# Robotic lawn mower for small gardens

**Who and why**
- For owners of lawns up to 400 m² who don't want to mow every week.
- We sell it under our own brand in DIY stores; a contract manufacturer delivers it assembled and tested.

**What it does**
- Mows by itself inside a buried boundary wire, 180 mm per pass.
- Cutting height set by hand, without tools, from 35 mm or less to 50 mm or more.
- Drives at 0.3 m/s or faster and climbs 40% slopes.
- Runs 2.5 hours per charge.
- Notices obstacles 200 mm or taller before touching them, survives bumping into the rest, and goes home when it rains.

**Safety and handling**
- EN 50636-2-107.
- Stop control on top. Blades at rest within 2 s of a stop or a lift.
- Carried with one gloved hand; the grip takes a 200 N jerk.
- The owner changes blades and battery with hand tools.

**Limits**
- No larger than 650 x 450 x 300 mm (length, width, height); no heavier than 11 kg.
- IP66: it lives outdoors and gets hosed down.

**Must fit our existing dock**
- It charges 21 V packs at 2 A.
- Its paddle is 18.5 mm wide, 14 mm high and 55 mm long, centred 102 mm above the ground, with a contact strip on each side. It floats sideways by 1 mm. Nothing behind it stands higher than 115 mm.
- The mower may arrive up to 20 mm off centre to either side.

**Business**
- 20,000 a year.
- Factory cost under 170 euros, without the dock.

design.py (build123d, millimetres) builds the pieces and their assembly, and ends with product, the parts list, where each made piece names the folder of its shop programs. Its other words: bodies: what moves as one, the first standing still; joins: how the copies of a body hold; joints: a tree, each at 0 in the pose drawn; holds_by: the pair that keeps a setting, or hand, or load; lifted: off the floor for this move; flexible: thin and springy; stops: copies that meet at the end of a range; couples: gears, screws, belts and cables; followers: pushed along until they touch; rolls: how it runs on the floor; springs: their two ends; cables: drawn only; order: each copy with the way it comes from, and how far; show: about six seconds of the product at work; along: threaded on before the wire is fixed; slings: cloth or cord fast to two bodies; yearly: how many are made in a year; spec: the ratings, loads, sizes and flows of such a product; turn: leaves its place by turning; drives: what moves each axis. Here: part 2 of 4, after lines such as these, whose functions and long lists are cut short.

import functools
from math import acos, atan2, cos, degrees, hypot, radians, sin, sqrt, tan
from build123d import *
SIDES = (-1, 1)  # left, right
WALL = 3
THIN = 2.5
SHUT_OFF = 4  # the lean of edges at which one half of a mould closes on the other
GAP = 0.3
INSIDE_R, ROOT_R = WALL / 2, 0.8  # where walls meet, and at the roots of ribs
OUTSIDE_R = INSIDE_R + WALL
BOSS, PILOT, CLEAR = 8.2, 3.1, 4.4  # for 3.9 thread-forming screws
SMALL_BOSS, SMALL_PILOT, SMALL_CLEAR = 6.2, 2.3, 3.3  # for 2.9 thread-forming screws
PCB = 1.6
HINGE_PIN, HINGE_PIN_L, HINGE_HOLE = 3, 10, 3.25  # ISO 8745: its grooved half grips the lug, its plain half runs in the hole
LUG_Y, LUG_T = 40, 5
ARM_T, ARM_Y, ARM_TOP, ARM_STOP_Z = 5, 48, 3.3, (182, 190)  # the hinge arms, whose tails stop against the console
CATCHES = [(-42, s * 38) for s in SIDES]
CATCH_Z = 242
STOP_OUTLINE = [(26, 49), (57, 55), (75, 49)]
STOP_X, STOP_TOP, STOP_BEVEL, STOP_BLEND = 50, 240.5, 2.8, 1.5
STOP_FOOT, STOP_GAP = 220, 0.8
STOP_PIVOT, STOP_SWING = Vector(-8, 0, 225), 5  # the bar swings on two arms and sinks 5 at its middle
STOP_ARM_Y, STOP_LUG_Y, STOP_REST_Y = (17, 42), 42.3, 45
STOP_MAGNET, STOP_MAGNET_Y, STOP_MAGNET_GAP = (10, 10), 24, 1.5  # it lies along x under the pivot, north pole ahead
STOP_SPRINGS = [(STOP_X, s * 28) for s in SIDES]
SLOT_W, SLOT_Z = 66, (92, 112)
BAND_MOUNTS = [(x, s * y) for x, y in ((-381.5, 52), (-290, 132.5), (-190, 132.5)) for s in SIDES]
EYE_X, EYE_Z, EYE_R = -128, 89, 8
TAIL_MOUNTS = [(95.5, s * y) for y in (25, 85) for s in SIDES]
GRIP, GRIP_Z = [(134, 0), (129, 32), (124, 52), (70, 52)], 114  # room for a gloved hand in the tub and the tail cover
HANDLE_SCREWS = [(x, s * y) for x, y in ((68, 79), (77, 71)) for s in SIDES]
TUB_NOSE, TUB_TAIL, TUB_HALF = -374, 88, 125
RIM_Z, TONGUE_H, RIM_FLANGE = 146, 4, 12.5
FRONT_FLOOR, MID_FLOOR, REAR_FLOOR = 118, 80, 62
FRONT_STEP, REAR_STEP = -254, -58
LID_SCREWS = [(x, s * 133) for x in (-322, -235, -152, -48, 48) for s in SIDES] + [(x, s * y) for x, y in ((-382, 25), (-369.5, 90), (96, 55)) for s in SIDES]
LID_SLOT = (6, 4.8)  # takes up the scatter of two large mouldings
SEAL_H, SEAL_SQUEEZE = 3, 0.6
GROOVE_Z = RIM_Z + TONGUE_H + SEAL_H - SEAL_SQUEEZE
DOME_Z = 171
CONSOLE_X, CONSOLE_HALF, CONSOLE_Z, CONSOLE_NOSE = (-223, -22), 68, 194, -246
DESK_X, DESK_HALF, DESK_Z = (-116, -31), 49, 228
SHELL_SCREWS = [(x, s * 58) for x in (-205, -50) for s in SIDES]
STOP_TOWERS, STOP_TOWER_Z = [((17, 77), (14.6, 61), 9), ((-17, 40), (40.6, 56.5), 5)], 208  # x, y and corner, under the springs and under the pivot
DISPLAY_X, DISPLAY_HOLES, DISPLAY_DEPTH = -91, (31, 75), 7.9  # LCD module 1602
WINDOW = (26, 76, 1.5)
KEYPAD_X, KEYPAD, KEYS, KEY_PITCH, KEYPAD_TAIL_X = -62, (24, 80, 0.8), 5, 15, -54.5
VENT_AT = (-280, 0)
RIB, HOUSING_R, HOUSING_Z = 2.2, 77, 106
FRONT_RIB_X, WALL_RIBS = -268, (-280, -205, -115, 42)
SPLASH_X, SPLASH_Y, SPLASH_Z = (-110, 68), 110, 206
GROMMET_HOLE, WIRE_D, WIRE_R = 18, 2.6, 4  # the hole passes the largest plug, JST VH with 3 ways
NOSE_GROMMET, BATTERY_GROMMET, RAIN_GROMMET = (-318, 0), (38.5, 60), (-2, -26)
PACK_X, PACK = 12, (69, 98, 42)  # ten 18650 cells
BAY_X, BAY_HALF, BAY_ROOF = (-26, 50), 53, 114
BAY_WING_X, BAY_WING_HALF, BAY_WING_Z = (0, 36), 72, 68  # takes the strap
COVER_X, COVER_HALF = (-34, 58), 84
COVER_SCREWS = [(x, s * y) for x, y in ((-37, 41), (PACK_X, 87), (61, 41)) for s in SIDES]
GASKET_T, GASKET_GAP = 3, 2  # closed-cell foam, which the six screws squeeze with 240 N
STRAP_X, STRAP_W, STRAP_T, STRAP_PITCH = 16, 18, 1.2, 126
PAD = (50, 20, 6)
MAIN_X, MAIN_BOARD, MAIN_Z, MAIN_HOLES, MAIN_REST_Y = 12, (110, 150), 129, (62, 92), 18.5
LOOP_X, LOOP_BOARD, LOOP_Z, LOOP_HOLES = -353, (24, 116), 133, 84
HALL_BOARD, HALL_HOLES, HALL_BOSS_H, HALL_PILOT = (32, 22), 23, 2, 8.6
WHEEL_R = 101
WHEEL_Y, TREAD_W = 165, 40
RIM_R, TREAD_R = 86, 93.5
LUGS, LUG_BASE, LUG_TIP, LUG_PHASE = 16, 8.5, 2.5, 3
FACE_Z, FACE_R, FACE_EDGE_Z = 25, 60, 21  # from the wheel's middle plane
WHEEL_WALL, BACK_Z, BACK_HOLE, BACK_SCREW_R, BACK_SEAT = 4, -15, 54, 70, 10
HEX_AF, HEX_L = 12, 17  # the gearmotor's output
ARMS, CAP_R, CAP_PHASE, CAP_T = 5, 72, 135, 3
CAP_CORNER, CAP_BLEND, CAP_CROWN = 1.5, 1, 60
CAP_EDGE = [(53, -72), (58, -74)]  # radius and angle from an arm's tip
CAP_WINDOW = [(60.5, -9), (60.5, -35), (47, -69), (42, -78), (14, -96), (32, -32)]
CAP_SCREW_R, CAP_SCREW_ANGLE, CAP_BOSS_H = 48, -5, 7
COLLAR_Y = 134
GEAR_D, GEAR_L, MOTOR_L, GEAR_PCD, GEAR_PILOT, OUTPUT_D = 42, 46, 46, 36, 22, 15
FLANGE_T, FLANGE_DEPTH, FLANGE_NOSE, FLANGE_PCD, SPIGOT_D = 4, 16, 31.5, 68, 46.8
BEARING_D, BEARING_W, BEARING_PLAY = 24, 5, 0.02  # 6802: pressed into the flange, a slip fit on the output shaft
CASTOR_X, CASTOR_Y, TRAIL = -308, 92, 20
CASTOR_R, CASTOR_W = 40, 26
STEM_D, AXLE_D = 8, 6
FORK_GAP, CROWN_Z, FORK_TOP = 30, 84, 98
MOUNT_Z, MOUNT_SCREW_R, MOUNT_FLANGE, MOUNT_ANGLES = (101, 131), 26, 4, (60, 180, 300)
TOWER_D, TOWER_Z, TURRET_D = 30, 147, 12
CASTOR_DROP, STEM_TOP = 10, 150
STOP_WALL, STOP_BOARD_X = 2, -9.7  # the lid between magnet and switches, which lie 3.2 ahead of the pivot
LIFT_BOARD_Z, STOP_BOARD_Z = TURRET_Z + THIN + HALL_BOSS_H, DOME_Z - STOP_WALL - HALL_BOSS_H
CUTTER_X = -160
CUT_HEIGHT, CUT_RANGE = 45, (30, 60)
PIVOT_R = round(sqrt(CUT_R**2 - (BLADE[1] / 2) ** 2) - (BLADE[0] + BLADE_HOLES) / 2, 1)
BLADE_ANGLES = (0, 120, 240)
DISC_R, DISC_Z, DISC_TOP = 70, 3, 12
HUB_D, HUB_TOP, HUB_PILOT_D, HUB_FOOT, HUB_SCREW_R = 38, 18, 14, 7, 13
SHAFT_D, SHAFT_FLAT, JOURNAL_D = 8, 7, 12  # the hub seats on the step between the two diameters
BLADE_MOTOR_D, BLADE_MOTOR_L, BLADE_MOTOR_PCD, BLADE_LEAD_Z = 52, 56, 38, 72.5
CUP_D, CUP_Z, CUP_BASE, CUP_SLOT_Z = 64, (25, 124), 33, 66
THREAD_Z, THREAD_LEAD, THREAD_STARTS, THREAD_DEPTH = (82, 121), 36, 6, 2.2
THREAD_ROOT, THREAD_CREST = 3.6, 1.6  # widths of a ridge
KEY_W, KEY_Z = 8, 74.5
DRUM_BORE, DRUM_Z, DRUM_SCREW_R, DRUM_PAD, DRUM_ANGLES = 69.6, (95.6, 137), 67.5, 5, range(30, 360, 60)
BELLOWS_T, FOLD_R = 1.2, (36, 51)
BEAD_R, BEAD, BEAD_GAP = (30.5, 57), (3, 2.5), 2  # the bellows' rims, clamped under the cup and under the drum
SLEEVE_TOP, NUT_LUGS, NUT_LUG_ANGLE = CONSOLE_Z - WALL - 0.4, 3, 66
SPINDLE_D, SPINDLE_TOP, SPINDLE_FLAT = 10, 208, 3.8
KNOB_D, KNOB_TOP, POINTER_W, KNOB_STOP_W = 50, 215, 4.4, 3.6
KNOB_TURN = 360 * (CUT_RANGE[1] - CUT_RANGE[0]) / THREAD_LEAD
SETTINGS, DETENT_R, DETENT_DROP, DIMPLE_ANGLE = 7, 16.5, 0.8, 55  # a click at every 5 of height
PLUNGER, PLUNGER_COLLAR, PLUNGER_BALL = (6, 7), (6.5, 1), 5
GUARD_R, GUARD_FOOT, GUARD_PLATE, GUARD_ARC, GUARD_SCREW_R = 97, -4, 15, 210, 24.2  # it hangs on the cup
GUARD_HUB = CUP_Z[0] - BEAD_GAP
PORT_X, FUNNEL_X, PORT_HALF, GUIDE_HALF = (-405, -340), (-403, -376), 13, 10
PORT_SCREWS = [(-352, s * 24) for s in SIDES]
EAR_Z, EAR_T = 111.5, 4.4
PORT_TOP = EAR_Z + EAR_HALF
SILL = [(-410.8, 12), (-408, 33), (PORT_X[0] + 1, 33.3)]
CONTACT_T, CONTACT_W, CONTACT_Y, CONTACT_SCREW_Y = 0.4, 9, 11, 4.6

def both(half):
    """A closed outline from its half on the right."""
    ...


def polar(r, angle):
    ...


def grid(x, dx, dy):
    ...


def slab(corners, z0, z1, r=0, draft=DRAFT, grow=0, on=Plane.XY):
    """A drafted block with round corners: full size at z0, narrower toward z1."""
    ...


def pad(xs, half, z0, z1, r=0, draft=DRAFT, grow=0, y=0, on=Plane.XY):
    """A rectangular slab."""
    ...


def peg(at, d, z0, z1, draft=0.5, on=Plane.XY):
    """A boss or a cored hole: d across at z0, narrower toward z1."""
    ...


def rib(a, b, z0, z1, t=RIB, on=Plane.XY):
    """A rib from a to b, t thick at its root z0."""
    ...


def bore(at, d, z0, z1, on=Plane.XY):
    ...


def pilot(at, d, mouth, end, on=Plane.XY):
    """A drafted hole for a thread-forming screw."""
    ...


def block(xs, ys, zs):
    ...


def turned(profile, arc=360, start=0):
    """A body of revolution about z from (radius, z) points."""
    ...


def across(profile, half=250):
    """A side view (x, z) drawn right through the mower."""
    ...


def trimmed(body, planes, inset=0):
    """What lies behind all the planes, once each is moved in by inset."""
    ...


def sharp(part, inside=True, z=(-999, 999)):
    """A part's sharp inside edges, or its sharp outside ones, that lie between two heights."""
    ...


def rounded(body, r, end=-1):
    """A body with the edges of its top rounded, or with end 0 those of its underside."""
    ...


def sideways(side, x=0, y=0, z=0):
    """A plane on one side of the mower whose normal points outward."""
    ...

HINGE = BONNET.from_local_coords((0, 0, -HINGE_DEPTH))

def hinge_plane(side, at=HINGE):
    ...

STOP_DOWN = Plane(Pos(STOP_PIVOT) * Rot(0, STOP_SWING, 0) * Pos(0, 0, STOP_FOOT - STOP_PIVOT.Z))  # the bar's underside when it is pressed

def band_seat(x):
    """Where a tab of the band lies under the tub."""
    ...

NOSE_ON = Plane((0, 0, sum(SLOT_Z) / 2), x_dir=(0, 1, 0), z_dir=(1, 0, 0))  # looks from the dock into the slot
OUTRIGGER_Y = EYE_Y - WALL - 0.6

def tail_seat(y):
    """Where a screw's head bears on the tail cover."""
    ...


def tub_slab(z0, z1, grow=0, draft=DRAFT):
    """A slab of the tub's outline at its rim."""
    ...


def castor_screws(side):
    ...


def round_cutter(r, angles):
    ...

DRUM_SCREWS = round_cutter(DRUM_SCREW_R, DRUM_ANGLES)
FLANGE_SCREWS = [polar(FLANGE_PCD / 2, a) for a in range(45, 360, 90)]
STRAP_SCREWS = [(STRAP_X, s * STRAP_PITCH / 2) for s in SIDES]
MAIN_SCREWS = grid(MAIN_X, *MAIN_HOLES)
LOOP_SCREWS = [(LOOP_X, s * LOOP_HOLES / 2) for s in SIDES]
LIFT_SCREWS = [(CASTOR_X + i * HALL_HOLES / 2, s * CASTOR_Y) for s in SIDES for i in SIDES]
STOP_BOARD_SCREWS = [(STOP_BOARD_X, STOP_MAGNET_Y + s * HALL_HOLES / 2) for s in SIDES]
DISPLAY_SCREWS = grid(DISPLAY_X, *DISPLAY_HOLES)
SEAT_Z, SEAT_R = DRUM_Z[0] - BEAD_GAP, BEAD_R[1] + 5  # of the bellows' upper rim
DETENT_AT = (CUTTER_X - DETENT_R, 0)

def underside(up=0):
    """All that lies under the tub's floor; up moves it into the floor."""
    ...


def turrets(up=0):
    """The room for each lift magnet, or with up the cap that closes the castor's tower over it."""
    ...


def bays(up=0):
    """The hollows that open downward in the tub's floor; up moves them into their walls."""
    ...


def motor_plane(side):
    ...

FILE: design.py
def tub_ribs():
    """The ribs on the tub's floors and walls, and the round housing of the cutter."""
    front, middle, rear = FRONT_FLOOR + 1, MID_FLOOR + 1, REAR_FLOOR + 1
    ribs = [peg((CUTTER_X, 0), 2 * HOUSING_R + WALL, middle, HOUSING_Z) - peg((CUTTER_X, 0), 2 * HOUSING_R - WALL + 0.8, HOUSING_Z + 1, MID_FLOOR)]
    ribs += [rib(*round_cutter(HOUSING_R, [s * a]), *round_cutter(r, [s * a]), middle, HOUSING_Z - 6) for a, r in ((30, 119), (60, 143), (90, 124), (120, 143)) for s in SIDES]
    ribs += [rib(*round_cutter(SEAT_R - 1, [a]), *round_cutter(HOUSING_R, [a]), middle, SEAT_Z - 1) for a in DRUM_ANGLES]
    ribs += [rib((FRONT_RIB_X, -TUB_HALF), (FRONT_RIB_X, TUB_HALF), front, front + 10), rib((REAR_STEP + 1.3, -TUB_HALF), (REAR_STEP + 1.3, TUB_HALF), middle, HOUSING_Z - 3, WALL)]
    for s in SIDES:
        ribs += [rib((TUB_NOSE, s * PORT_SCREWS[1][1]), (FRONT_RIB_X, s * PORT_SCREWS[1][1]), front, front + 8)]
        ribs += [rib((REAR_STEP + 2, s * y), (x, s * y), rear, WHEEL_R - GEAR_D / 2 - 3) for x, y in ((TUB_TAIL, 99), (WALL_RIBS[-1], 112))]
        ribs += [rib(*[(x, s * MAIN_REST_Y) for x in xs], rear, MAIN_Z, WALL) for xs in ((MAIN_X - MAIN_BOARD[0] / 2, BAY_X[0] + 3), (BAY_X[1] - 3, GRIP[-1][0] + 6))]  # back the main board under its plugs
        ribs += [rib((x, s * (TUB_HALF - 18)), (x, s * TUB_HALF), z, RIM_Z - WALL, WALL) for x, z in zip(WALL_RIBS, (front, middle, middle, rear))]
    return ribs


def make_tub():
    flange_z, under_rim = RIM_Z - WALL, (0, RIM_Z - 1)
    with BuildPart() as room:  # its outside edges are the tub's inside corners
        add([tub_slab(RIM_Z, 50, -WALL), tub_slab(RIM_Z + TONGUE_H + 1, RIM_Z - 0.5, -WALL + 0.15)])
        add(underside(WALL), mode=Mode.SUBTRACT)
        fillet(sharp(room.part, z=(FRONT_FLOOR, flange_z)), OUTSIDE_R)
        add(bays(WALL), mode=Mode.SUBTRACT)
        fillet(sharp(room.part, False, under_rim), INSIDE_R)
        add(tub_ribs(), mode=Mode.SUBTRACT)
        fillet(sharp(room.part, False, under_rim), ROOT_R)
    with BuildPart() as tub:
        add(tub_slab(RIM_Z, 50))
        add(underside(), mode=Mode.SUBTRACT)
        fillet(sharp(tub.part), INSIDE_R)
        fillet(sharp(tub.part, False, under_rim), OUTSIDE_R)
        add(tub_slab(RIM_Z, flange_z, RIM_FLANGE))
        fillet(sharp(tub.part), INSIDE_R)
        add([slab([(s * (TUB_HALF + INSIDE_R), flange_z - 0.02), (s * (TUB_HALF + 14), flange_z - 0.02), (s * (TUB_HALF + 14), flange_z + 0.2)], -400, 120, draft=0, on=Plane.YZ) for s in SIDES], mode=Mode.SUBTRACT)  # draft for the side cores
        add(tub_slab(RIM_Z, RIM_Z + TONGUE_H))  # the tongue that presses the rim seal
        for s in SIDES:  # collars for the gearmotors
            wall = motor_plane(s)
            add(peg((0, 0), 55.6, TUB_HALF - 3, COLLAR_Y, 1, wall))
            add([peg(at, BOSS + 0.2, TUB_HALF - 3, COLLAR_Y, 1, wall) for at in FLANGE_SCREWS])
            arm = sideways(s, EYE_X, 0, EYE_Z)  # outrigger for the skirt
            add(peg((0, 0), BOSS + 0.6, TUB_HALF - 3, OUTRIGGER_Y, 0.5, arm))
            add(pad((2, 18), 1.5, TUB_HALF - 3, OUTRIGGER_Y - 1, draft=0.5, on=arm))
        add(room.part, mode=Mode.SUBTRACT)
        add(turrets(WALL))
        add(bays(), mode=Mode.SUBTRACT)
        for s in SIDES:
            wall = motor_plane(s)
            add([peg((0, 0), SPIGOT_D + 0.4, COLLAR_Y + 1, TUB_HALF - 6, 0.5, wall), bore((0, 0), 51, COLLAR_Y - 3, COLLAR_Y + 1, wall)], mode=Mode.SUBTRACT)
            add([pilot(at, PILOT, COLLAR_Y, COLLAR_Y - 10.5, wall) for at in FLANGE_SCREWS], mode=Mode.SUBTRACT)
            add(pilot((0, 0), PILOT, OUTRIGGER_Y, TUB_HALF + 1, sideways(s, EYE_X, 0, EYE_Z)), mode=Mode.SUBTRACT)
        # Bosses under the rim for lid, band and tail cover
        hanging = [*[(at, RIM_Z - 14) for at in LID_SCREWS], *[(at, band_seat(at[0])) for at in BAND_MOUNTS], *[(at, tail_seat(at[1]) + THIN) for at in TAIL_MOUNTS]]
        add([peg(at, BOSS + 0.4, flange_z + 1, z) for at, z in hanging])
        add([pilot(at, PILOT, RIM_Z, z) if at in LID_SCREWS else pilot(at, PILOT, z, z + 11.5) for at, z in hanging], mode=Mode.SUBTRACT)
        add([peg(at, 4.6, RIM_Z, z + 13.5, 0.6) for at, z in hanging if at not in LID_SCREWS], mode=Mode.SUBTRACT)
        # Closed bosses for screws from below
        closed = [*[(at, FRONT_FLOOR) for s in SIDES for at in castor_screws(s)], *[(at, FRONT_FLOOR) for at in PORT_SCREWS], *[(at, REAR_FLOOR) for at in COVER_SCREWS + HANDLE_SCREWS], *[(at, BAY_WING_Z) for at in STRAP_SCREWS]]
        add([peg(at, BOSS, z + 1, z + 13) for at, z in closed])
        add([peg(at, BOSS, FRONT_FLOOR + 1, PORT_TOP) for at in PORT_SCREWS])
        add([pilot(at, PILOT, PORT_TOP if at in PORT_SCREWS else z, z + 10.8) for at, z in closed], mode=Mode.SUBTRACT)
        # Ribs that centre the battery
        add([rib((PACK_X + s * (PACK[0] / 2 + 0.1), y), (PACK_X + s * 38.5, y), BAY_ROOF + 1, BAY_WING_Z + 2, WALL) for s in SIDES for y in (-30, 30)])
        add([rib((x, s * (PACK[1] / 2 + 0.1)), (x, s * (BAY_HALF + 1)), BAY_ROOF + 1, BAY_WING_Z + 2, WALL) for s in SIDES for x in (PACK_X - 22, PACK_X + 6)])
        # The groove for the bellows' rim, and the drum's bosses
        lip, ring = BEAD_R[1] - BEAD[0] * 0.75, BEAD_R[1] + BEAD[0] * 0.75
        add(Pos(CUTTER_X, 0) * turned([(0, SEAT_Z - 1), (SEAT_R - 0.3, SEAT_Z - 1), (SEAT_R - 0.4, DRUM_Z[0]), (ring, DRUM_Z[0]), (ring, SEAT_Z), (lip, SEAT_Z), (lip, SEAT_Z + 0.6), (0, SEAT_Z + 0.6)]))
        add(bore((CUTTER_X, 0), 2 * lip - 3, MID_FLOOR, DRUM_Z[0]), mode=Mode.SUBTRACT)
        add([peg(at, BOSS, MID_FLOOR + 1, DRUM_Z[0]) for at in DRUM_SCREWS])
        add([pilot(at, PILOT, DRUM_Z[0], DRUM_Z[0] - 10.8) for at in DRUM_SCREWS], mode=Mode.SUBTRACT)
        # Posts for the boards
        posts = [*[(at, BAY_ROOF, MAIN_Z) for at in MAIN_SCREWS], *[(at, FRONT_FLOOR, LOOP_Z) for at in LOOP_SCREWS], *[(at, TOWER_Z - WALL + 0.5, LIFT_BOARD_Z) for at in LIFT_SCREWS]]
        add([peg(at, SMALL_BOSS, z0 + 1, z1) for at, z0, z1 in posts])
        add([pilot(at, SMALL_PILOT, z1, z0 + THIN) for at, z0, z1 in posts], mode=Mode.SUBTRACT)
        add([bore(NOSE_GROMMET, GROMMET_HOLE, FRONT_FLOOR - 1, FRONT_FLOOR + 4), bore(BATTERY_GROMMET, GROMMET_HOLE, BAY_ROOF - 1, BAY_ROOF + 4)], mode=Mode.SUBTRACT)
    return tub.part


def lid_body(inset=0):
    """The lid's steps, or with inset the room under them."""
    return [
        tub_slab(RIM_Z - inset, GROOVE_Z + WALL - inset, 3.5 - inset * 0.9),
        rounded(tub_slab(RIM_Z - inset, DOME_Z - inset, -7 - inset, 2), OUTSIDE_R - inset),
        pad((CONSOLE_X[0] + 1, CONSOLE_X[1]), CONSOLE_HALF, RIM_Z + 5, CONSOLE_Z - inset, r=8, grow=1 - inset, draft=1),
        pad((CONSOLE_NOSE, CONSOLE_X[0] + 20), LUG_Y + LUG_T + GAP, DOME_Z - 8, CONSOLE_Z - inset, r=4 + inset / 2, grow=-inset, draft=0.55),
        rounded(pad(DESK_X, DESK_HALF, DOME_Z + 5, DESK_Z - inset, r=6, grow=-inset, draft=1), OUTSIDE_R - inset),
        *[pad(xs, (ys[1] - ys[0]) / 2, RIM_Z + 5, STOP_TOWER_Z - inset, r=r + inset / 2, grow=-inset, draft=1, y=s * sum(ys) / 2) for xs, ys, r in STOP_TOWERS for s in SIDES],
    ]


def make_lid():
    over_groove = (GROOVE_Z + 1, DESK_Z)
    with BuildPart() as room:
        for step in lid_body(WALL):
            add(step)
        fillet(sharp(room.part, False, over_groove), INSIDE_R)
    with BuildPart() as lid:
        add([tub_slab(RIM_Z, RIM_Z + WALL, RIM_FLANGE), *lid_body()])
        hatch_stops = sharp(lid.part, z=ARM_STOP_Z).sort_by(Axis.X)[:2]  # the hatch's arms reach into these two corners
        fillet(sharp(lid.part, z=over_groove) - hatch_stops, INSIDE_R)
        for s in SIDES:  # splash walls behind the wheels, and ribs out from the console
            add(rib((SPLASH_X[0], s * SPLASH_Y), (SPLASH_X[1], s * SPLASH_Y), DOME_Z - 1, SPLASH_Z, WALL))
            add([rib((x, s * (CONSOLE_HALF - 1)), (x, s * SPLASH_Y), DOME_Z - 1, CONSOLE_Z - 2) for x in (-210, -175, -135, -95, -50)])
            add(rib((STOP_X, s * (STOP_TOWERS[0][1][1] - 2)), (STOP_X, s * SPLASH_Y), DOME_Z - 1, SPLASH_Z - 2))
        fillet(sharp(lid.part).filter_by(lambda edge: (edge @ 0.5).X > CONSOLE_X[0] + 5 or (edge @ 0.5).Z < GROOVE_Z), ROOT_R)
        add(room.part, mode=Mode.SUBTRACT)
        add(tub_slab(GROOVE_Z + 1, RIM_Z + 1.5, -WALL - 0.7) - tub_slab(RIM_Z, GROOVE_Z + 2, -WALL - 2.5))  # inner wall of the seal's groove
        with BuildSketch(Plane.XY.offset(RIM_Z)), Locations(LID_SCREWS):
            SlotOverall(*LID_SLOT)
        extrude(amount=WALL, mode=Mode.SUBTRACT)
        add([peg(at, BOSS, CONSOLE_Z - 1, CONSOLE_Z - 14) for at in SHELL_SCREWS])
        add([pilot(at, PILOT, CONSOLE_Z, CONSOLE_Z - 11.6) for at in SHELL_SCREWS], mode=Mode.SUBTRACT)
        # Hinge lugs for the hatch
        add([pad((HINGE.X - 13, HINGE.X + 5), 2, CONSOLE_HALF + 2, LUG_Y, draft=0.6, y=-s * 1.68, on=sideways(s, 0, 0, CONSOLE_Z)) for s in SIDES], mode=Mode.SUBTRACT)  # draft for the side cores
        with BuildSketch(Plane.XZ.offset(LUG_Y), Plane.XZ.offset(-LUG_Y - LUG_T)):
            with Locations((HINGE.X, HINGE.Z)):
                Circle(3.7)
            with BuildLine():
                Polyline((HINGE.X - 3, HINGE.Z - 1.9), (HINGE.X + 5, CONSOLE_Z - 1), (HINGE.X + 18, CONSOLE_Z - 1), (HINGE.X + 2.6, HINGE.Z + 2.5), close=True)
            make_face()
        extrude(amount=LUG_T)
        add(pad((HINGE.X - 6, HINGE.X + 20), LUG_Y + 0.21, HINGE.Z + 5, CONSOLE_Z, draft=0.6), mode=Mode.SUBTRACT)
        add([bore((0, 0), HINGE_PIN, LUG_Y - 1, LUG_Y + LUG_T + 1, hinge_plane(s)) for s in SIDES], mode=Mode.SUBTRACT)
        # The height knob's bearing, seal seat, stops and scale, and a closed pocket for its detent
        add([peg((CUTTER_X, 0), 18, CONSOLE_Z - 1, CONSOLE_Z + 3), peg(DETENT_AT, PLUNGER[0] + 4.6, CONSOLE_Z - 1, CONSOLE_Z - WALL + PLUNGER[1] + WALL)])
        add([bore(DETENT_AT, d, CONSOLE_Z - WALL - 1, CONSOLE_Z - WALL + h) for d, h in ((PLUNGER[0], PLUNGER[1] + 0.5), (PLUNGER_COLLAR[0] + 0.3, PLUNGER_COLLAR[1]))], mode=Mode.SUBTRACT)
        add([bore((CUTTER_X, 0), 13.3, CONSOLE_Z, CONSOLE_Z + 4), bore((CUTTER_X, 0), SPINDLE_D + 0.4, CONSOLE_Z - 4, CONSOLE_Z)], mode=Mode.SUBTRACT)
        for s in SIDES:
            add(Pos(CUTTER_X, 0) * Rot(0, 0, s * KNOB_TURN / 2) * pad((KNOB_D / 2 + 1.5, KNOB_D / 2 + 5.5), KNOB_STOP_W / 2, CONSOLE_Z - 1, CONSOLE_Z + 4, draft=0.5, y=s * (POINTER_W + KNOB_STOP_W) / 2))
        with Locations((CUTTER_X, 0, CONSOLE_Z)):
            with PolarLocations(KNOB_D / 2 + 10, SETTINGS, -KNOB_TURN / 2, KNOB_TURN, endpoint=True):
                Box(6, 1.2, 1, mode=Mode.SUBTRACT)
        # Display window, keypad tail and catch magnets on the desk
        add([pad((DISPLAY_X - WINDOW[0] / 2, DISPLAY_X + WINDOW[0] / 2), WINDOW[1] / 2, DESK_Z + 1, DESK_Z - WINDOW[2], r=3, draft=0, grow=0.2), pad((DISPLAY_X - 8.5, DISPLAY_X + 8.5), 33, DESK_Z, DESK_Z - 4, r=1, draft=0)], mode=Mode.SUBTRACT)
        add(pad((KEYPAD_TAIL_X - 1, KEYPAD_TAIL_X + 1), 5, DESK_Z + 1, DESK_Z - 4, draft=0), mode=Mode.SUBTRACT)
        add([peg(at, 4.8, DESK_Z - 1, DESK_Z - WALL - DISPLAY_DEPTH) for at in DISPLAY_SCREWS])
        add([pilot(at, 1.65, DESK_Z - WALL - DISPLAY_DEPTH, DESK_Z - WALL) for at in DISPLAY_SCREWS], mode=Mode.SUBTRACT)
        add([peg(at, 10, DESK_Z - 1, CATCH_Z, 1) for at in CATCHES])
        add([*[bore(at, 6.1, CATCH_Z - 3, CATCH_Z + 1) for at in CATCHES], *[peg(at, 5.4, DESK_Z - 4, CATCH_Z - 4.5, 1) for at in CATCHES]], mode=Mode.SUBTRACT)
        # The stop bar's lugs, two narrow ribs that end its stroke, its spring pegs, and posts for its sensor board
        x, _, z = STOP_PIVOT
        lug = [(x - 6, STOP_TOWER_Z - 1), (x - 4.4, z + 2.5), (x - 2, z + 4.5), (x + 2, z + 4.5), (x + 4.4, z + 2.5), (x + 14, STOP_TOWER_Z - 1)]
        for s in SIDES:
            y = s * (STOP_LUG_Y + LUG_T / 2)
            add(across(lug) & rib((x - 7, y), (x + 15, y), STOP_TOWER_Z - 1, z + 5, LUG_T + 0.4))
            add(bore((0, 0), HINGE_PIN, STOP_LUG_Y - 1, STOP_LUG_Y + LUG_T + 1, hinge_plane(s, STOP_PIVOT)), mode=Mode.SUBTRACT)
            add(rib((STOP_OUTLINE[0][0] - 5, s * STOP_REST_Y), (STOP_OUTLINE[-1][0], s * STOP_REST_Y), STOP_TOWER_Z - 1, STOP_FOOT).split(STOP_DOWN, Keep.BOTTOM))
        add(pad((STOP_BOARD_X - 10, STOP_BOARD_X + 10), 8, DOME_Z - WALL - 1, DOME_Z - STOP_WALL, r=2, y=STOP_MAGNET_Y), mode=Mode.SUBTRACT)
        add([peg(at, 7, STOP_TOWER_Z - 1, STOP_TOWER_Z + 6, 1) for at in STOP_SPRINGS])
        add([peg(at, 3.6, STOP_TOWER_Z + 7, STOP_TOWER_Z, 1) for at in STOP_SPRINGS], mode=Mode.SUBTRACT)
        add([peg(at, SMALL_BOSS, DOME_Z - WALL / 2, z) for at in STOP_BOARD_SCREWS for z in (STOP_BOARD_Z, STOP_BOARD_Z + HALL_PILOT + THIN)])
        add([pilot(at, SMALL_PILOT, STOP_BOARD_Z, STOP_BOARD_Z + HALL_PILOT) for at in STOP_BOARD_SCREWS], mode=Mode.SUBTRACT)
        add([bore(RAIN_GROMMET, GROMMET_HOLE, DOME_Z - 4, DOME_Z + 1), bore(VENT_AT, 5, DOME_Z - 4, DOME_Z + 1)], mode=Mode.SUBTRACT)
    return lid.part


def make_rim_seal():
    with BuildPart() as seal:
        add(tub_slab(GROOVE_Z - SEAL_H, GROOVE_Z, 0.2, 0))
        add(tub_slab(GROOVE_Z - SEAL_H, GROOVE_Z, -WALL - 0.2, 0), mode=Mode.SUBTRACT)
        fillet(seal.edges().filter_by(Axis.Z, reverse=True), 1)
    return seal.part


COVER_Z = REAR_FLOOR - GASKET_GAP - WALL


def make_battery_cover():
    with BuildPart() as cover:
        add(pad(COVER_X, COVER_HALF, REAR_FLOOR, COVER_Z, r=8, draft=2))
        add([peg(at, 10, REAR_FLOOR, COVER_Z, 2) for at in COVER_SCREWS])
        add(pad(COVER_X, COVER_HALF, REAR_FLOOR + 1, COVER_Z + WALL, r=8, draft=0, grow=-2), mode=Mode.SUBTRACT)
        add([bore(at, CLEAR, COVER_Z - 1, REAR_FLOOR + 1) for at in COVER_SCREWS], mode=Mode.SUBTRACT)
    return cover.part


GASKET_OUT, GASKET_IN = 2.6, 7.6  # from the cover's edge


def make_battery_gasket():
    with BuildPart() as gasket:
        with BuildSketch():
            for inset, r, mode in ((GASKET_OUT, 5.4, Mode.ADD), (GASKET_IN, 3, Mode.SUBTRACT)):
                RectangleRounded(COVER_X[1] - COVER_X[0] - 2 * inset, 2 * (COVER_HALF - inset), r, mode=mode)
        extrude(amount=GASKET_T)
    return gasket.part


STRAP_L = STRAP_PITCH + 14


def make_battery_strap():
    with BuildPart() as strap:
        with BuildSketch():
            RectangleRounded(STRAP_W, STRAP_L, 4)
            with GridLocations(0, STRAP_PITCH, 1, 2):
                Circle(CLEAR / 2, mode=Mode.SUBTRACT)
        extrude(amount=STRAP_T)
    return strap.part


def make_battery_pad():
    with BuildPart() as foam:
        with BuildSketch():
            RectangleRounded(*PAD[:2], 3)
        extrude(amount=PAD[2])
    return foam.part


def make_window():
    with BuildPart() as window:
        with BuildSketch():
            RectangleRounded(*WINDOW[:2], 3)
        extrude(amount=WINDOW[2])
    return window.part


def funnel(inset=0, half=PORT_HALF):
    """The lead-in behind the charging slot, down to a half width, or with inset the room in it."""
    wide, half_h = SLOT_W / 2 + 1.5, (SLOT_Z[1] - SLOT_Z[0]) / 2 + THIN - 0.4 - inset
    slope = (wide - PORT_HALF) / (FUNNEL_X[1] - FUNNEL_X[0])
    with BuildPart() as cone:
        for x, y in ((PORT_X[0] - inset, wide + 0.1), (FUNNEL_X[0], wide), (FUNNEL_X[0] + (wide - half + 1) / slope, half - 1)):
            with BuildSketch(NOSE_ON.offset(x)):
                RectangleRounded(2 * (y + (THIN - inset) * 1.2), 2 * (half_h - (x - PORT_X[0]) * tan(radians(0.6))), 4.5 - inset)
        loft(ruled=True)
    return cone.part


def port_body(inset=0):
    """The funnel and the tunnel behind it, or with inset the room in them."""
    half_h = (SLOT_Z[1] - SLOT_Z[0]) / 2 + THIN - inset
    return [funnel(inset), pad((-PORT_HALF - THIN + inset, PORT_HALF + THIN - inset), half_h - 0.5, PORT_X[0] - inset, PORT_X[1] - inset, r=3.6 - inset, draft=0.6, on=NOSE_ON)]


def make_charging_port():
    with BuildPart() as guides:  # ribs over and under each contact carry the funnel on, so that the paddle can't meet its tip
        add([pad((s * GUIDE_HALF, s * (PORT_HALF + 1))[::s], 1.2, PORT_X[1] - 1, FUNNEL_X[1] - 1, draft=0.55, y=row * (CONTACT_W / 2 + 1.6), on=NOSE_ON) for s in SIDES for row in SIDES])
        add(funnel(THIN, GUIDE_HALF), mode=Mode.SUBTRACT)
    with BuildPart() as port:
        add(port_body())
        add(pad((-31, 31), EAR_T / 2, FUNNEL_X[0], PORT_X[1], draft=0.5, y=EAR_Z - NOSE_ON.origin.Z, on=NOSE_ON))  # ears
        fillet(sharp(port.part, z=(EAR_Z - EAR_T / 2, EAR_Z)), THIN / 2)
        add(port_body(THIN), mode=Mode.SUBTRACT)
        fillet(sharp(port.part).group_by(Axis.X)[-1], THIN / 2)
        add(guides.part)
        sill = pad((-SLOT_W, SLOT_W), 1.1, PORT_X[0] + 0.5, SILL[0][0] - 1, draft=1, y=SLOT_Z[0] - 0.85 - NOSE_ON.origin.Z, on=NOSE_ON)
        add(sill & slab(both(SILL), SLOT_Z[0] - 5, SLOT_Z[1], draft=0))  # floors the slot and backs the band in a knock
        add([bore(at, CLEAR, EAR_Z - 3, EAR_Z + 3) for at in PORT_SCREWS], mode=Mode.SUBTRACT)
        for s in SIDES:
            add(peg((s * CONTACT_SCREW_Y, 0), SMALL_BOSS, PORT_X[1] - 1, PORT_X[1] - 10, 1, NOSE_ON))
            rest = CONTACT_Y - CONTACT_T / 2 - 10.2 * tan(radians(CONTACT_LEAN)) + 9 * tan(radians(1))
            add(pad((s * CONTACT_SCREW_Y, s * rest)[::s], 1, PORT_X[1] - 1, PORT_X[1] - 10, draft=1, on=NOSE_ON))  # the contact presses on this rib
            add(bore((s * CONTACT_SCREW_Y, 0), SMALL_PILOT, PORT_X[1] - 11, PORT_X[1] + 1, NOSE_ON), mode=Mode.SUBTRACT)
            add(pad((s * (CONTACT_Y - 3), s * (CONTACT_Y + 1))[::s], CONTACT_W / 2 + 0.4, PORT_X[1] - 4, PORT_X[1] + 1, draft=0, on=NOSE_ON), mode=Mode.SUBTRACT)
    return port.part


CONTACT_BEND = 1  # inside radius
CONTACT_FOOT, CONTACT_LEG, CONTACT_TIP = 10, 26, 8
CONTACT_LEAN, CONTACT_KINK, CONTACT_PRELOAD = 5, 22, 3  # degrees

def make_charging_contact():
    """A leaf that the dock's paddle slides along. Its foot lies on z = 0, screw hole at the origin."""
    heel = CONTACT_Y - CONTACT_SCREW_Y
    knee = Vector(heel, CONTACT_T / 2) + Vector(*polar(CONTACT_LEG, -90 - CONTACT_LEAN))
    with BuildPart() as leaf:
        with BuildSketch(Plane.XZ):
            with BuildLine():
                FilletPolyline((heel - CONTACT_FOOT, CONTACT_T / 2), (heel, CONTACT_T / 2), knee, knee + Vector(*polar(CONTACT_TIP, CONTACT_KINK - 90 - CONTACT_LEAN)), radius=CONTACT_BEND + CONTACT_T / 2)
            trace(line_width=CONTACT_T)
        extrude(amount=CONTACT_W / 2, both=True)
        add(bore((0, 0), SMALL_CLEAR, -1, 1), mode=Mode.SUBTRACT)
    return leaf.part


def bare_board(size, holes):
    with BuildPart() as board:
        with BuildSketch():
            RectangleRounded(*size, 2)
            with Locations(*holes):
                Circle(1.6, mode=Mode.SUBTRACT)
        extrude(amount=PCB)
    return board.part


def make_main_board():
    return bare_board(MAIN_BOARD, grid(0, *MAIN_HOLES))


def make_loop_board():
    return bare_board(LOOP_BOARD, [(0, s * LOOP_HOLES / 2) for s in SIDES])


def make_hall_board():
    return bare_board(HALL_BOARD, [(s * HALL_HOLES / 2, 0) for s in SIDES])


# Drive wheels: z runs outward along the axle
FLANGE_FLOOR = FLANGE_DEPTH + FLANGE_T
GEAR_SCREWS = [polar(GEAR_PCD / 2, a) for a in range(0, 360, 90)]
HEX_FROM = WHEEL_Y + FACE_Z - 2 * WALL - HEX_L  # y at which the hexagon begins
CAP_SCREWS = [polar(CAP_SCREW_R, CAP_PHASE + CAP_SCREW_ANGLE + i * 360 / ARMS) for i in range(ARMS)]


def flange_casting(stock=0):
    """The motor flange, with stock left in the bore of bearing and seal."""
    with BuildPart() as flange:
        with BuildSketch():
            Circle(30)
            with PolarLocations(FLANGE_PCD / 2 - 4, 4, 45):
                SlotOverall(19, 11)
            Rectangle(59.2, 70, mode=Mode.INTERSECT)  # flats for the die's gate
        extrude(amount=FLANGE_T, taper=2)
        add(turned([(0, -6), (SPIGOT_D / 2 - 0.5, -6), (SPIGOT_D / 2 - 0.15, -5), (SPIGOT_D / 2, 0), (SPIGOT_D / 2, 1), (25, FLANGE_T), (24.4, FLANGE_FLOOR), (14.9, FLANGE_FLOOR), (14.5, FLANGE_NOSE), (0, FLANGE_NOSE)]))
        seat, pilot = BEARING_D / 2 - stock, GEAR_PILOT / 2 + 0.05
        add(turned([(0, -6), (GEAR_D / 2 + 0.9, -6), (GEAR_D / 2 + 0.15, FLANGE_DEPTH), (pilot - stock, FLANGE_DEPTH), (pilot - stock * 1.5, FLANGE_FLOOR + stock), (seat - stock * 0.9, FLANGE_FLOOR + stock), (seat, FLANGE_NOSE - 0.5), (seat + 0.5 * (not stock), FLANGE_NOSE), (0, FLANGE_NOSE)]), mode=Mode.SUBTRACT)
        add([*[peg(at, CLEAR + 0.4, FLANGE_T + 1, -1, 2) for at in FLANGE_SCREWS], *[peg(at, 3.7, FLANGE_FLOOR + 0.1, FLANGE_DEPTH - 0.1, 2) for at in GEAR_SCREWS]], mode=Mode.SUBTRACT)
    return flange.part


def make_motor_flange():
    return flange_casting()


def wheel_face(lift=0, r=RIM_R):
    """All that lies behind the wheel's outer face, raised by lift."""
    slope = (FACE_Z - FACE_EDGE_Z) / (RIM_R - FACE_R)
    return turned([(0, -TREAD_W), (r, -TREAD_W), (r, FACE_Z + lift - (r - FACE_R) * slope), (FACE_R, FACE_Z + lift), (0, FACE_Z + lift)])


CORE_R = RIM_R + 2.5  # under the tread
RIB_ANGLES = [CAP_PHASE + CAP_SCREW_ANGLE + (i + 0.5) * 180 / ARMS for i in range(2 * ARMS)]
BACK_SCREWS = [polar(BACK_SCREW_R, a + 90 / ARMS) for a in RIB_ANGLES[::2]]


def core_rim():
    """The wheel core's outer contour, which the tread is moulded on."""
    half = TREAD_W / 2
    return [(CORE_R - 0.3, -half), (CORE_R + 0.2, half - 2), (RIM_R, half - 2), (RIM_R - 0.1, FACE_EDGE_Z)]


def make_wheel_core():
    half, hub_z, inside = TREAD_W / 2, HEX_FROM - WHEEL_Y, CORE_R - WHEEL_WALL
    web = [(8.5, hub_z + 1), (16, hub_z + 1), (30, BACK_Z), (inside + 1, BACK_Z), (inside + 0.5, half - 3), (FACE_R, FACE_Z - 2), (8.5, FACE_Z - 2)]
    in_rim = lambda edge: hypot((edge @ 0.5).X, (edge @ 0.5).Y) < inside + 1
    with BuildPart() as core:
        add(turned([(inside + 0.3, -half), *core_rim(), (FACE_R, FACE_Z), (0, FACE_Z), (0, FACE_Z - WHEEL_WALL), (FACE_R - 0.3, FACE_Z - WHEEL_WALL), (inside - 0.1, FACE_EDGE_Z - WHEEL_WALL + 0.2)], start=RIB_ANGLES[0]))
        fillet(sharp(core.part).filter_by(in_rim), WALL)
        add(Rot(0, 0, RIB_ANGLES[0]) * peg((0, 0), 20.4, FACE_Z - 1, hub_z, 1))
        fillet(sharp(core.part).filter_by(in_rim), INSIDE_R)
        spoke = rib((5, 0), (CORE_R, 0), FACE_Z - 1, BACK_Z - 1, WALL) & across(web, 5)
        add([Rot(0, 0, a) * spoke for a in RIB_ANGLES])
        fillet(sharp(core.part).filter_by(in_rim), ROOT_R)
        add([peg(at, SMALL_BOSS + 0.2, half + 1, BACK_SEAT) for at in BACK_SCREWS])
        add([pilot(at, SMALL_PILOT, BACK_SEAT, half - 1) for at in BACK_SCREWS], mode=Mode.SUBTRACT)
        add([peg(at, 11.5, FACE_Z - 1, FACE_Z - CAP_BOSS_H - THIN, 1) for at in CAP_SCREWS])
        add([*[peg(at, SMALL_BOSS + 0.6, FACE_Z + 1, FACE_Z - CAP_BOSS_H, 1) for at in CAP_SCREWS], *[bore(at, SMALL_CLEAR, 0, FACE_Z) for at in CAP_SCREWS]], mode=Mode.SUBTRACT)
        with BuildSketch(Plane.XY.offset(hub_z)):  # for the gearmotor's hexagon
            RegularPolygon(HEX_AF / 2 + 0.05, 6, major_radius=False)
        extrude(amount=HEX_L, mode=Mode.SUBTRACT)
        add([peg((0, 0), 13, FACE_Z + 1, FACE_Z - WALL, 1), bore((0, 0), 6.4, 0, FACE_Z)], mode=Mode.SUBTRACT)
    return core.part


def make_wheel_back():
    """The flat cover on a wheel's inner side."""
    with BuildPart() as back:
        with BuildSketch(Plane.XY.offset(BACK_Z)):
            Circle(CORE_R - WHEEL_WALL - GAP)
            Circle(BACK_HOLE / 2, mode=Mode.SUBTRACT)
        extrude(amount=-WALL)
        add([peg(at, 12.4, BACK_Z - 1, BACK_SEAT, 1) for at in BACK_SCREWS])
        add([*[peg(at, 7.8, BACK_Z - WALL, BACK_SEAT - THIN, 1) for at in BACK_SCREWS], *[bore(at, SMALL_CLEAR, 0, BACK_SEAT) for at in BACK_SCREWS]], mode=Mode.SUBTRACT)
    return back.part


def make_tread():
    half = TREAD_W / 2
    with BuildPart() as tread:
        add(turned([*core_rim()[:3], (RIM_R - 0.06, half), (TREAD_R - 2.4, half), (TREAD_R - 0.4, half - 2), (TREAD_R, 0), (TREAD_R - 0.4, -half)]))
        lug = [(TREAD_R - 2.6, -LUG_BASE / 2 - 1), (WHEEL_R, -LUG_TIP / 2), (WHEEL_R, LUG_TIP / 2), (TREAD_R - 2.6, LUG_BASE / 2 + 1)]
        for row, phase in ((1, LUG_PHASE), (-1, LUG_PHASE + 180 / LUGS)):
            one = slab(lug, 0, row * (half - 2.2), draft=0.6)
            add([Rot(0, 0, phase + i * 360 / LUGS) * one for i in range(LUGS)])
    return tread.part


def make_hubcap():
    arms = [CAP_PHASE - i * 360 / ARMS for i in range(ARMS)]
    with BuildPart() as crown:
        add(wheel_face(CAP_T))
        fillet(crown.edges().group_by(Axis.Z)[-1], CAP_CROWN)
    with BuildPart() as cap:
        with BuildSketch(Plane.XY.offset(FACE_EDGE_Z)) as pinwheel:
            with BuildLine():
                for a in arms:
                    ThreePointArc(polar(CAP_R, a), polar(CAP_R, a - 18), polar(CAP_R, a - 36))
                    Polyline(polar(CAP_R, a - 36), *[polar(r, a + turn) for r, turn in CAP_EDGE], polar(CAP_R, a - 360 / ARMS))
            make_face()
            for a in arms:
                p = [polar(r, a + turn) for r, turn in CAP_WINDOW]
                with BuildLine():
                    RadiusArc(p[0], p[1], CAP_WINDOW[0][0])
                    Polyline(*p[1:5])
                    ThreePointArc(p[4], p[5], p[0])
                make_face(mode=Mode.SUBTRACT)
            fillet(pinwheel.vertices(), CAP_CORNER)
            Circle(7, mode=Mode.SUBTRACT)
        extrude(amount=FACE_Z - FACE_EDGE_Z + CAP_T)
        add(crown.part, mode=Mode.INTERSECT)
        front = cap.faces().filter_by(lambda face: face.normal_at().Z > 0.9).edges()
        fillet([edge for edge in front if front.count(edge) == 1], CAP_BLEND)
        add(wheel_face(), mode=Mode.SUBTRACT)
        add([peg(at, SMALL_BOSS, FACE_Z + 1, FACE_Z - CAP_BOSS_H, 1) for at in CAP_SCREWS])
        add([pilot(at, SMALL_PILOT, FACE_Z - CAP_BOSS_H, FACE_Z + 1.2) for at in CAP_SCREWS], mode=Mode.SUBTRACT)
    return cap.part


# Castors: built round the stem, at the heights at which they stand
BUSH_D, BUSH_L, BUSH_FLANGE = 10, 15, 15  # flanged plastic bush, longer than the drop so that it stays in its seat
STEM_CLIP, AXLE_CLIP = (7, 14, 0.9), (5, 11, 0.7)  # DIN 6799: groove, outside, thickness
STEM_GROOVE_Z = MOUNT_Z[1] + 1 + CASTOR_DROP
FORK_HALF = FORK_GAP / 2 + WALL


def mount_moulding():
    """The castor mount before its bore is reamed."""
    foot, top = MOUNT_Z
    screws = [polar(MOUNT_SCREW_R, a) for a in MOUNT_ANGLES]
    with BuildPart() as mount:
        add(slab([polar(MOUNT_SCREW_R + 13, a) for a in MOUNT_ANGLES], FRONT_FLOOR, FRONT_FLOOR - MOUNT_FLANGE, r=6.5))
        add([peg((0, 0), 16.4, FRONT_FLOOR - 1, foot, 1), peg((0, 0), 16.4, FRONT_FLOOR - 1, top, 1)])
        add(peg((0, 0), TOWER_D - 0.5, FRONT_FLOOR - 1, FRONT_FLOOR + 3, 2) - peg((0, 0), TOWER_D - 5, FRONT_FLOOR + 4, FRONT_FLOOR, 2))  # pilot in the tower
        add([rib((0, 0), polar(17, a + 60), FRONT_FLOOR - 1, foot + 2, 2.6) & peg((0, 0), 34, FRONT_FLOOR - 2, foot + 1, 33) for a in MOUNT_ANGLES])
        for end, way in ((foot, 1), (top, -1)):  # a lead-in for each bush
            add([peg((0, 0), BUSH_D + 0.8, end, end + way * 1.2, 30), peg((0, 0), BUSH_D - 0.4, end, FRONT_FLOOR + way * 0.01, 0.6)], mode=Mode.SUBTRACT)
        add([bore(at, CLEAR, foot, top) for at in screws], mode=Mode.SUBTRACT)
    return mount.part


def make_castor_mount():
    with BuildPart() as mount:
        add(mount_moulding())
        add(bore((0, 0), BUSH_D, *MOUNT_Z), mode=Mode.SUBTRACT)  # 10 H7 for the bushes
    return mount.part


def fork_gap():
    return pad((-30, 50), FORK_GAP / 2 + 0.1, CASTOR_R - 12, CROWN_Z + 7, draft=0.6)


def make_castor_fork():
    with BuildPart() as fork:
        with BuildSketch(Plane.XZ.offset(FORK_HALF - 4), Plane.XZ.offset(-FORK_HALF)) as leg:
            with BuildLine():
                Polyline((-13, CROWN_Z + 4), (-13, CROWN_Z - 6), (TRAIL - 7, CASTOR_R - 8), (TRAIL + 9, CASTOR_R - 8), (TRAIL + 9, CASTOR_R + 8), (15, CROWN_Z + 4), close=True)
            make_face()
            fillet(leg.vertices().filter_by(lambda v: v.Y < CROWN_Z), 6)
            with Locations((TRAIL, CASTOR_R)):
                Circle(AXLE_D / 2 + 0.05, mode=Mode.SUBTRACT)
        extrude(amount=4)
        add(fork_gap(), mode=Mode.SUBTRACT)
        add(pad((-13, 15), FORK_GAP / 2 + 1, CROWN_Z, CROWN_Z + 4, draft=1))
        add(peg((0, 0), 16, CROWN_Z + 3, FORK_TOP, 1))
        add([rib((0, 0), polar(15, a), CROWN_Z + 3, FORK_TOP - 1, 2.6) & peg((0, 0), 28, CROWN_Z + 3, FORK_TOP, 33) for a in (0, 90, 270)])
        add(turned(STEM_PROFILE), mode=Mode.SUBTRACT)
    return fork.part


def make_castor_wheel():
    half, r, hub = CASTOR_W / 2, CASTOR_R, FORK_GAP / 2 - 0.4
    side = [(r - 1.8, half), (r - 3.7, half), (r - 4, 1.3), (6.2, 1.3), (5.9, hub), (AXLE_D / 2 + 0.24, hub)]
    with BuildPart() as wheel:
        with BuildSketch(Plane.XZ):
            with BuildLine():
                ThreePointArc((r - 1.8, -half), (r, 0), side[0])
                Polyline(*side, (AXLE_D / 2 + 0.1, 0), *[(x, -z) for x, z in side[::-1]])
            make_face()
        revolve(axis=Axis.Z)
        add([rib(polar(5, a), polar(r - 2.5, a), 0, s * (half - 2.5), 2) for a in range(0, 360, 60) for s in SIDES])
    return wheel.part


STEM_R, COLLAR_D, MAGNET_SEAT = STEM_D / 2 - 0.04, 12, 6.08
STEM_PROFILE = [(0, CROWN_Z - 1), (STEM_R - 0.6, CROWN_Z - 1), (STEM_D / 2, CROWN_Z), (STEM_D / 2, FORK_TOP), (COLLAR_D / 2, FORK_TOP), (COLLAR_D / 2, FORK_TOP + 2), (STEM_R, FORK_TOP + 2), (STEM_R, STEM_TOP - 0.3), (STEM_R - 0.3, STEM_TOP), (MAGNET_SEAT / 2, STEM_TOP), (MAGNET_SEAT / 2, STEM_TOP - 2), (0, STEM_TOP - 2)]
AXLE_GROOVE = 2 * FORK_HALF + 0.2  # from under the head
AXLE_PROFILE = [(0, -2), (4.6, -2), (5, -1.6), (5, 0), (AXLE_D / 2, 0), (AXLE_D / 2, AXLE_GROOVE + 2.5), (AXLE_D / 2 - 0.5, AXLE_GROOVE + 3), (0, AXLE_GROOVE + 3)]


def clip_groove(clip, z):
    d, _, t = clip
    return turned([(d / 2, z), (d, z), (d, z + t + 0.05), (d / 2, z + t + 0.05)])


def make_castor_stem():
    with BuildPart() as stem:
        add(turned(STEM_PROFILE))
        add(clip_groove(STEM_CLIP, STEM_GROOVE_Z), mode=Mode.SUBTRACT)
    return stem.part


def make_castor_axle():
    with BuildPart() as axle:
        add(turned(AXLE_PROFILE))
        add(clip_groove(AXLE_CLIP, AXLE_GROOVE), mode=Mode.SUBTRACT)
    return axle.part


# Cutter: built round the disc's axis
BLADE_MOTOR_SCREWS = [polar(BLADE_MOTOR_PCD / 2, a) for a in range(45, 360, 90)]
HUB_SCREWS = [polar(HUB_SCREW_R, a + 60) for a in BLADE_ANGLES]
PIVOTS = [polar(PIVOT_R, a) for a in BLADE_ANGLES]
GUARD_SCREWS = [polar(GUARD_SCREW_R, a) for a in range(0, 360, 90)]
CUP_FLOOR = CUP_BASE + WALL
CUP_SEAL = (22, 5)  # lip seal 12 x 22 x 5
THREAD_PITCH = THREAD_LEAD // THREAD_STARTS
THREAD_BASE, THREAD_ARC = 73, (36, 144)  # the lowest ridge's height at the angle 0


def ridge(profile, z, start, angle):
    """A section (radius, rise) swept along the height thread, which passes z at the angle 0."""
    path = Edge.make_helix(THREAD_LEAD, THREAD_LEAD * angle / 360, CUP_D / 2)
    section = Face(Wire.make_polygon([(r, 0, dz) for r, dz in profile]))
    return Pos(0, 0, z + THREAD_LEAD * start / 360) * Rot(0, 0, start) * Solid.sweep(section, path, is_frenet=True)


def make_guide_drum():
    foot, top = DRUM_Z
    with BuildPart() as drum:
        with BuildSketch(Plane.XY.offset(foot)):
            Circle(SEAT_R)
            with PolarLocations(DRUM_SCREW_R - 4, len(DRUM_ANGLES), DRUM_ANGLES[0]):
                SlotOverall(20, 12)
        extrude(amount=WALL, taper=2)
        add(peg((0, 0), DRUM_BORE + 7, foot + 1, top))
        fillet(sharp(drum.part, z=(foot + WALL, foot + WALL)), INSIDE_R)
        add([peg(polar(DRUM_SCREW_R, a), 9.4, foot + 1, foot + DRUM_PAD, 2) for a in DRUM_ANGLES])
        add(peg((0, 0), 2 * BEAD_R[1] + WALL, foot + 1, foot + 8, 1) - peg((0, 0), 2 * BEAD_R[1] - WALL + 0.6, foot + 9, foot, 1))  # stiffens the flange over the bellows' rim
        add([rib(polar(DRUM_BORE / 2 + 2, a), polar(DRUM_SCREW_R - 3, a), foot + 1, foot + DRUM_PAD - 0.2, WALL) for a in DRUM_ANGLES])
        add(peg((0, 0), DRUM_BORE + 0.8, top + 1, foot + WALL), mode=Mode.SUBTRACT)
        for a in (0, 180):  # two pairs of ribs guide the cup; the front pair takes its key
            add([Rot(0, 0, a) * pad((CUP_D / 2 - 0.1, DRUM_BORE / 2 + 2), 1.5, foot + 1, top, draft=0.5, y=s * (KEY_W / 2 + 1.55)) for s in SIDES])
        add(pad((DRUM_BORE / 2 - 2, 45), KEY_W / 2 + 0.35, top + 1, foot + WALL, draft=0.5), mode=Mode.SUBTRACT)  # for the motor's lead
        add([bore((0, 0), CUP_D + 0.4, foot - 1, foot + WALL + 0.01), *[bore(polar(DRUM_SCREW_R, a), CLEAR, foot - 1, foot + DRUM_PAD + 1) for a in DRUM_ANGLES]], mode=Mode.SUBTRACT)
    return drum.part


def bellows_line():
    """The middle of the bellows' wall, from the cup to the tub."""
    low, high = [z - BELLOWS_T / 2 - 0.1 for z in (CUT_HEIGHT + CUP_Z[0], DRUM_Z[0])]
    (inner, outer), rise = FOLD_R, (high - low) / 3
    return [(BEAD_R[0], low), (inner, low), (outer + 2, low + rise), (inner - 2, high - rise), (outer, high), (BEAD_R[1], high)]


def make_bellows():
    with BuildPart() as bellows:
        with BuildSketch(Plane.XZ):
            with BuildLine():
                FilletPolyline(bellows_line(), radius=1.8)
            trace(line_width=BELLOWS_T)
            with Locations((BEAD_R[0], CUT_HEIGHT + GUARD_HUB), (BEAD_R[1], SEAT_Z)):
                RectangleRounded(*BEAD, 0.5, align=(Align.CENTER, Align.MIN))
        revolve(axis=Axis.Z)
    return bellows.part


def cup_room(grow=0):
    return rounded(peg((0, 0), CUP_D - 4.6 + 2 * grow, CUP_Z[1] + 1, CUP_FLOOR - grow), INSIDE_R, 0)


def make_motor_cup():
    foot, top = CUP_Z
    r = CUP_D / 2
    tooth = [(r - 0.5, -THREAD_ROOT / 2 - 0.23), (r + THREAD_DEPTH, -THREAD_CREST / 2), (r + THREAD_DEPTH, THREAD_CREST / 2), (r - 0.5, THREAD_ROOT / 2 + 0.23)]
    rise = THREAD_LEAD / 360
    flank = Plane((0, 0, 0), x_dir=(1, 0, 0), z_dir=(0, 1, 0))
    seat = CUP_SEAL[0] / 2
    collar = [(seat - 0.4, CUP_BASE - 5.5), (seat - 0.2, GUARD_HUB), (seat + 2.4, GUARD_HUB), (seat + 2.7, CUP_BASE)]  # keeps grass from winding into the seal
    with BuildPart() as cup:
        add(turned([(0, CUP_BASE - 5.5), *collar, (r - 3, CUP_BASE), (r - 2.8, foot), (r - 0.3, foot), (r, foot + 1), (r, THREAD_Z[0] - 4), (r - 0.05, THREAD_Z[0] - 3), (r - 0.05, top), (0, top)]))
        fillet(sharp(cup.part, z=(CUP_BASE - 5.5, CUP_BASE)), ROOT_R)
        add([*[peg(at, BOSS, CUP_BASE + 1, GUARD_HUB) for at in GUARD_SCREWS], *[rib(at, Vector(at) * (r - 1.5) / GUARD_SCREW_R, CUP_BASE + 1, foot + 1) for at in GUARD_SCREWS]])
        add([pilot(at, PILOT, GUARD_HUB, CUP_BASE + 0.7) for at in GUARD_SCREWS], mode=Mode.SUBTRACT)
        for z in range(THREAD_BASE, THREAD_Z[1] - 4, THREAD_PITCH):  # the thread lies on the two sides that the mould's slides form
            ends = max(THREAD_ARC[0], (THREAD_Z[0] - z) / rise), min(THREAD_ARC[1], (THREAD_Z[1] - z) / rise)
            one = ridge(tooth, z, ends[0] - 8, ends[1] - ends[0] + 16) & pad([polar(r + 1, a)[0] for a in ends[::-1]], 2 * top, 10, 40, draft=1, on=flank)
            add([one, Rot(0, 0, 180) * one])
        add([pad((-r - 2.4, -r + 1), 4.5, 0, KEY_W / 2 - 0.1, draft=1, on=sideways(s, z=KEY_Z)) for s in SIDES])  # key
        add(cup_room(), mode=Mode.SUBTRACT)
        add(pad((r - 5, r + 3), KEY_W / 2 + 0.5, top + 1, CUP_SLOT_Z, draft=0.5), mode=Mode.SUBTRACT)  # for the motor's lead
        add([bore((0, 0), CUP_SEAL[0], CUP_FLOOR - 2 - CUP_SEAL[1], CUP_FLOOR + 1), bore((0, 0), JOURNAL_D + 1, 0, CUP_FLOOR), *[bore(at, CLEAR, foot - 1, CUP_FLOOR + 1) for at in BLADE_MOTOR_SCREWS]], mode=Mode.SUBTRACT)
        add(peg((0, 0), CUP_SEAL[0] + 0.8, CUP_FLOOR, CUP_FLOOR - 1.5, 20), mode=Mode.SUBTRACT)  # the seal's lead-in
    return cup.part


NUT_STARTS = [90 - NUT_LUG_ANGLE / 2 + i * 360 / NUT_LUGS for i in range(NUT_LUGS)]
NUT_LEVEL = CUT_HEIGHT + THREAD_BASE + 3.5 * THREAD_PITCH  # a groove of the cup passes here at the angle 0


def nut_lugs(profile, past=0):
    one = ridge(profile, NUT_LEVEL, NUT_STARTS[0] - past, NUT_LUG_ANGLE + 2 * past)
    return [Rot(0, 0, i * 360 / NUT_LUGS) * one for i in range(NUT_LUGS)]


def nut_windows(grow=0):
    """The windows through which the mould forms the top of each lug."""
    foot, top = NUT_LEVEL, SLEEVE_TOP + 1
    inner, outer, lean = CUP_D / 2 - 1.2 + grow, DRUM_BORE / 2 + 0.25 + 8 * grow, tan(radians(SHUT_OFF))
    shaft = turned([(inner, foot), (outer, foot), (outer + (top - foot) * tan(radians(0.55)), top), (inner - (top - foot) * lean, top)], NUT_LUG_ANGLE + 24, NUT_STARTS[0] - 12)
    ends = [(NUT_STARTS[0] - grow, -1), (NUT_STARTS[0] + NUT_LUG_ANGLE + grow, 1)]
    sides = [Plane((0, 0, NUT_LEVEL + THREAD_LEAD * a / 360 + 2), z_dir=(*polar(1, a + s * 90), -lean)) for a, s in ends]
    over_lug = nut_lugs([(inner - 6, -grow), (outer + 2, -grow), (outer + 2, 55), (inner - 6, 55)], 10)[0]
    one = over_lug & trimmed(shaft, sides)
    return [Rot(0, 0, i * 360 / NUT_LUGS) * one for i in range(NUT_LUGS)]


def spindle(grow=0):
    """The sleeve's spindle with its flat, or the knob's hole for it."""
    flat = pad((SPINDLE_FLAT - 0.1 + grow, 9), 6, SPINDLE_TOP + 1, CONSOLE_Z + 5 + 6 * grow, draft=0.6)
    return peg((0, 0), SPINDLE_D + 0.1 + 2 * grow, SLEEVE_TOP - 1, SPINDLE_TOP, 0.55) - flat


def make_height_sleeve():
    foot, r = DRUM_Z[1], CUP_D / 2
    inside = DRUM_BORE / 2 + 0.2
    lug = [(r + 0.3, -1.1), (inside + 0.6, -2.6), (inside + 0.6, 2.6), (r + 0.3, 1.1)]
    with BuildPart() as sleeve:
        add(turned([(inside, foot), (inside + 3.3, foot), (inside + 2.8, SLEEVE_TOP), (0, SLEEVE_TOP), (0, SLEEVE_TOP - WALL), (inside - 0.45, SLEEVE_TOP - WALL)]))
        add(nut_windows(), mode=Mode.SUBTRACT)
        add(nut_lugs(lug, 0.2))
        add(spindle())
        add([pilot((0, 0), PILOT, SPINDLE_TOP, SPINDLE_TOP - 11.5), peg((0, 0), 4.6, SLEEVE_TOP - WALL, SPINDLE_TOP - 13.5, 1)], mode=Mode.SUBTRACT)
        deep = DETENT_DROP + PLUNGER_BALL / 2 * (1 / sin(radians(DIMPLE_ANGLE)) - 1)
        with Locations((0, 0, SLEEVE_TOP)), PolarLocations(DETENT_R, SETTINGS, 180 - KNOB_TURN / 2, KNOB_TURN, endpoint=True):  # the detent's dimples
            Cone(0.3 * tan(radians(DIMPLE_ANGLE)), deep * tan(radians(DIMPLE_ANGLE)), deep - 0.3, align=(Align.CENTER, Align.CENTER, Align.MAX), mode=Mode.SUBTRACT)
    return sleeve.part


def make_height_knob():
    foot, r = CONSOLE_Z + 1, KNOB_D / 2
    with BuildPart() as knob:
        add(peg((0, 0), KNOB_D, foot, KNOB_TOP, 2))
        fillet(knob.edges().group_by(Axis.Z)[-1], 2)
        add([peg(polar(r - 0.6, a), 3, foot, KNOB_TOP - 3, 2) for a in range(15, 360, 30)])
        add(pad((r - 2, r + 5), POINTER_W / 2, foot, foot + 8, draft=0.5))  # pointer
        add(peg((0, 0), KNOB_D - 2 * THIN, foot - 1, KNOB_TOP - THIN, 2), mode=Mode.SUBTRACT)
        add(peg((0, 0), 15.4, KNOB_TOP - 1, CONSOLE_Z + 3.2, 1))
        fillet(sharp(knob.part, z=(KNOB_TOP - THIN, KNOB_TOP)), THIN / 2)
        add(spindle(0.05), mode=Mode.SUBTRACT)
        add([peg((0, 0), 9, KNOB_TOP + 1, SPINDLE_TOP + THIN, 1), bore((0, 0), CLEAR, foot, KNOB_TOP)], mode=Mode.SUBTRACT)
    return knob.part


def d_shaft(d, z0, z1):
    """The blade motor's shaft where it has its flat, or the hole for it."""
    return bore((0, 0), d, z0, z1) - block((SHAFT_FLAT - SHAFT_D / 2 + (d - SHAFT_D) / 2, d), (-d, d), (z0, z1))


def make_disc_hub():
    with BuildPart() as hub:
        add(turned([(0, HUB_FOOT), (HUB_PILOT_D / 2 - 0.5, HUB_FOOT), (HUB_PILOT_D / 2, HUB_FOOT + 0.5), (HUB_PILOT_D / 2, DISC_TOP), (HUB_D / 2 - 0.5, DISC_TOP), (HUB_D / 2, DISC_TOP + 0.5), (HUB_D / 2, HUB_TOP), (0, HUB_TOP)]))
        add([d_shaft(SHAFT_D + 0.04, HUB_FOOT, HUB_TOP), *[bore(at, 4, DISC_TOP, HUB_TOP) for at in HUB_SCREWS]], mode=Mode.SUBTRACT)
    return hub.part
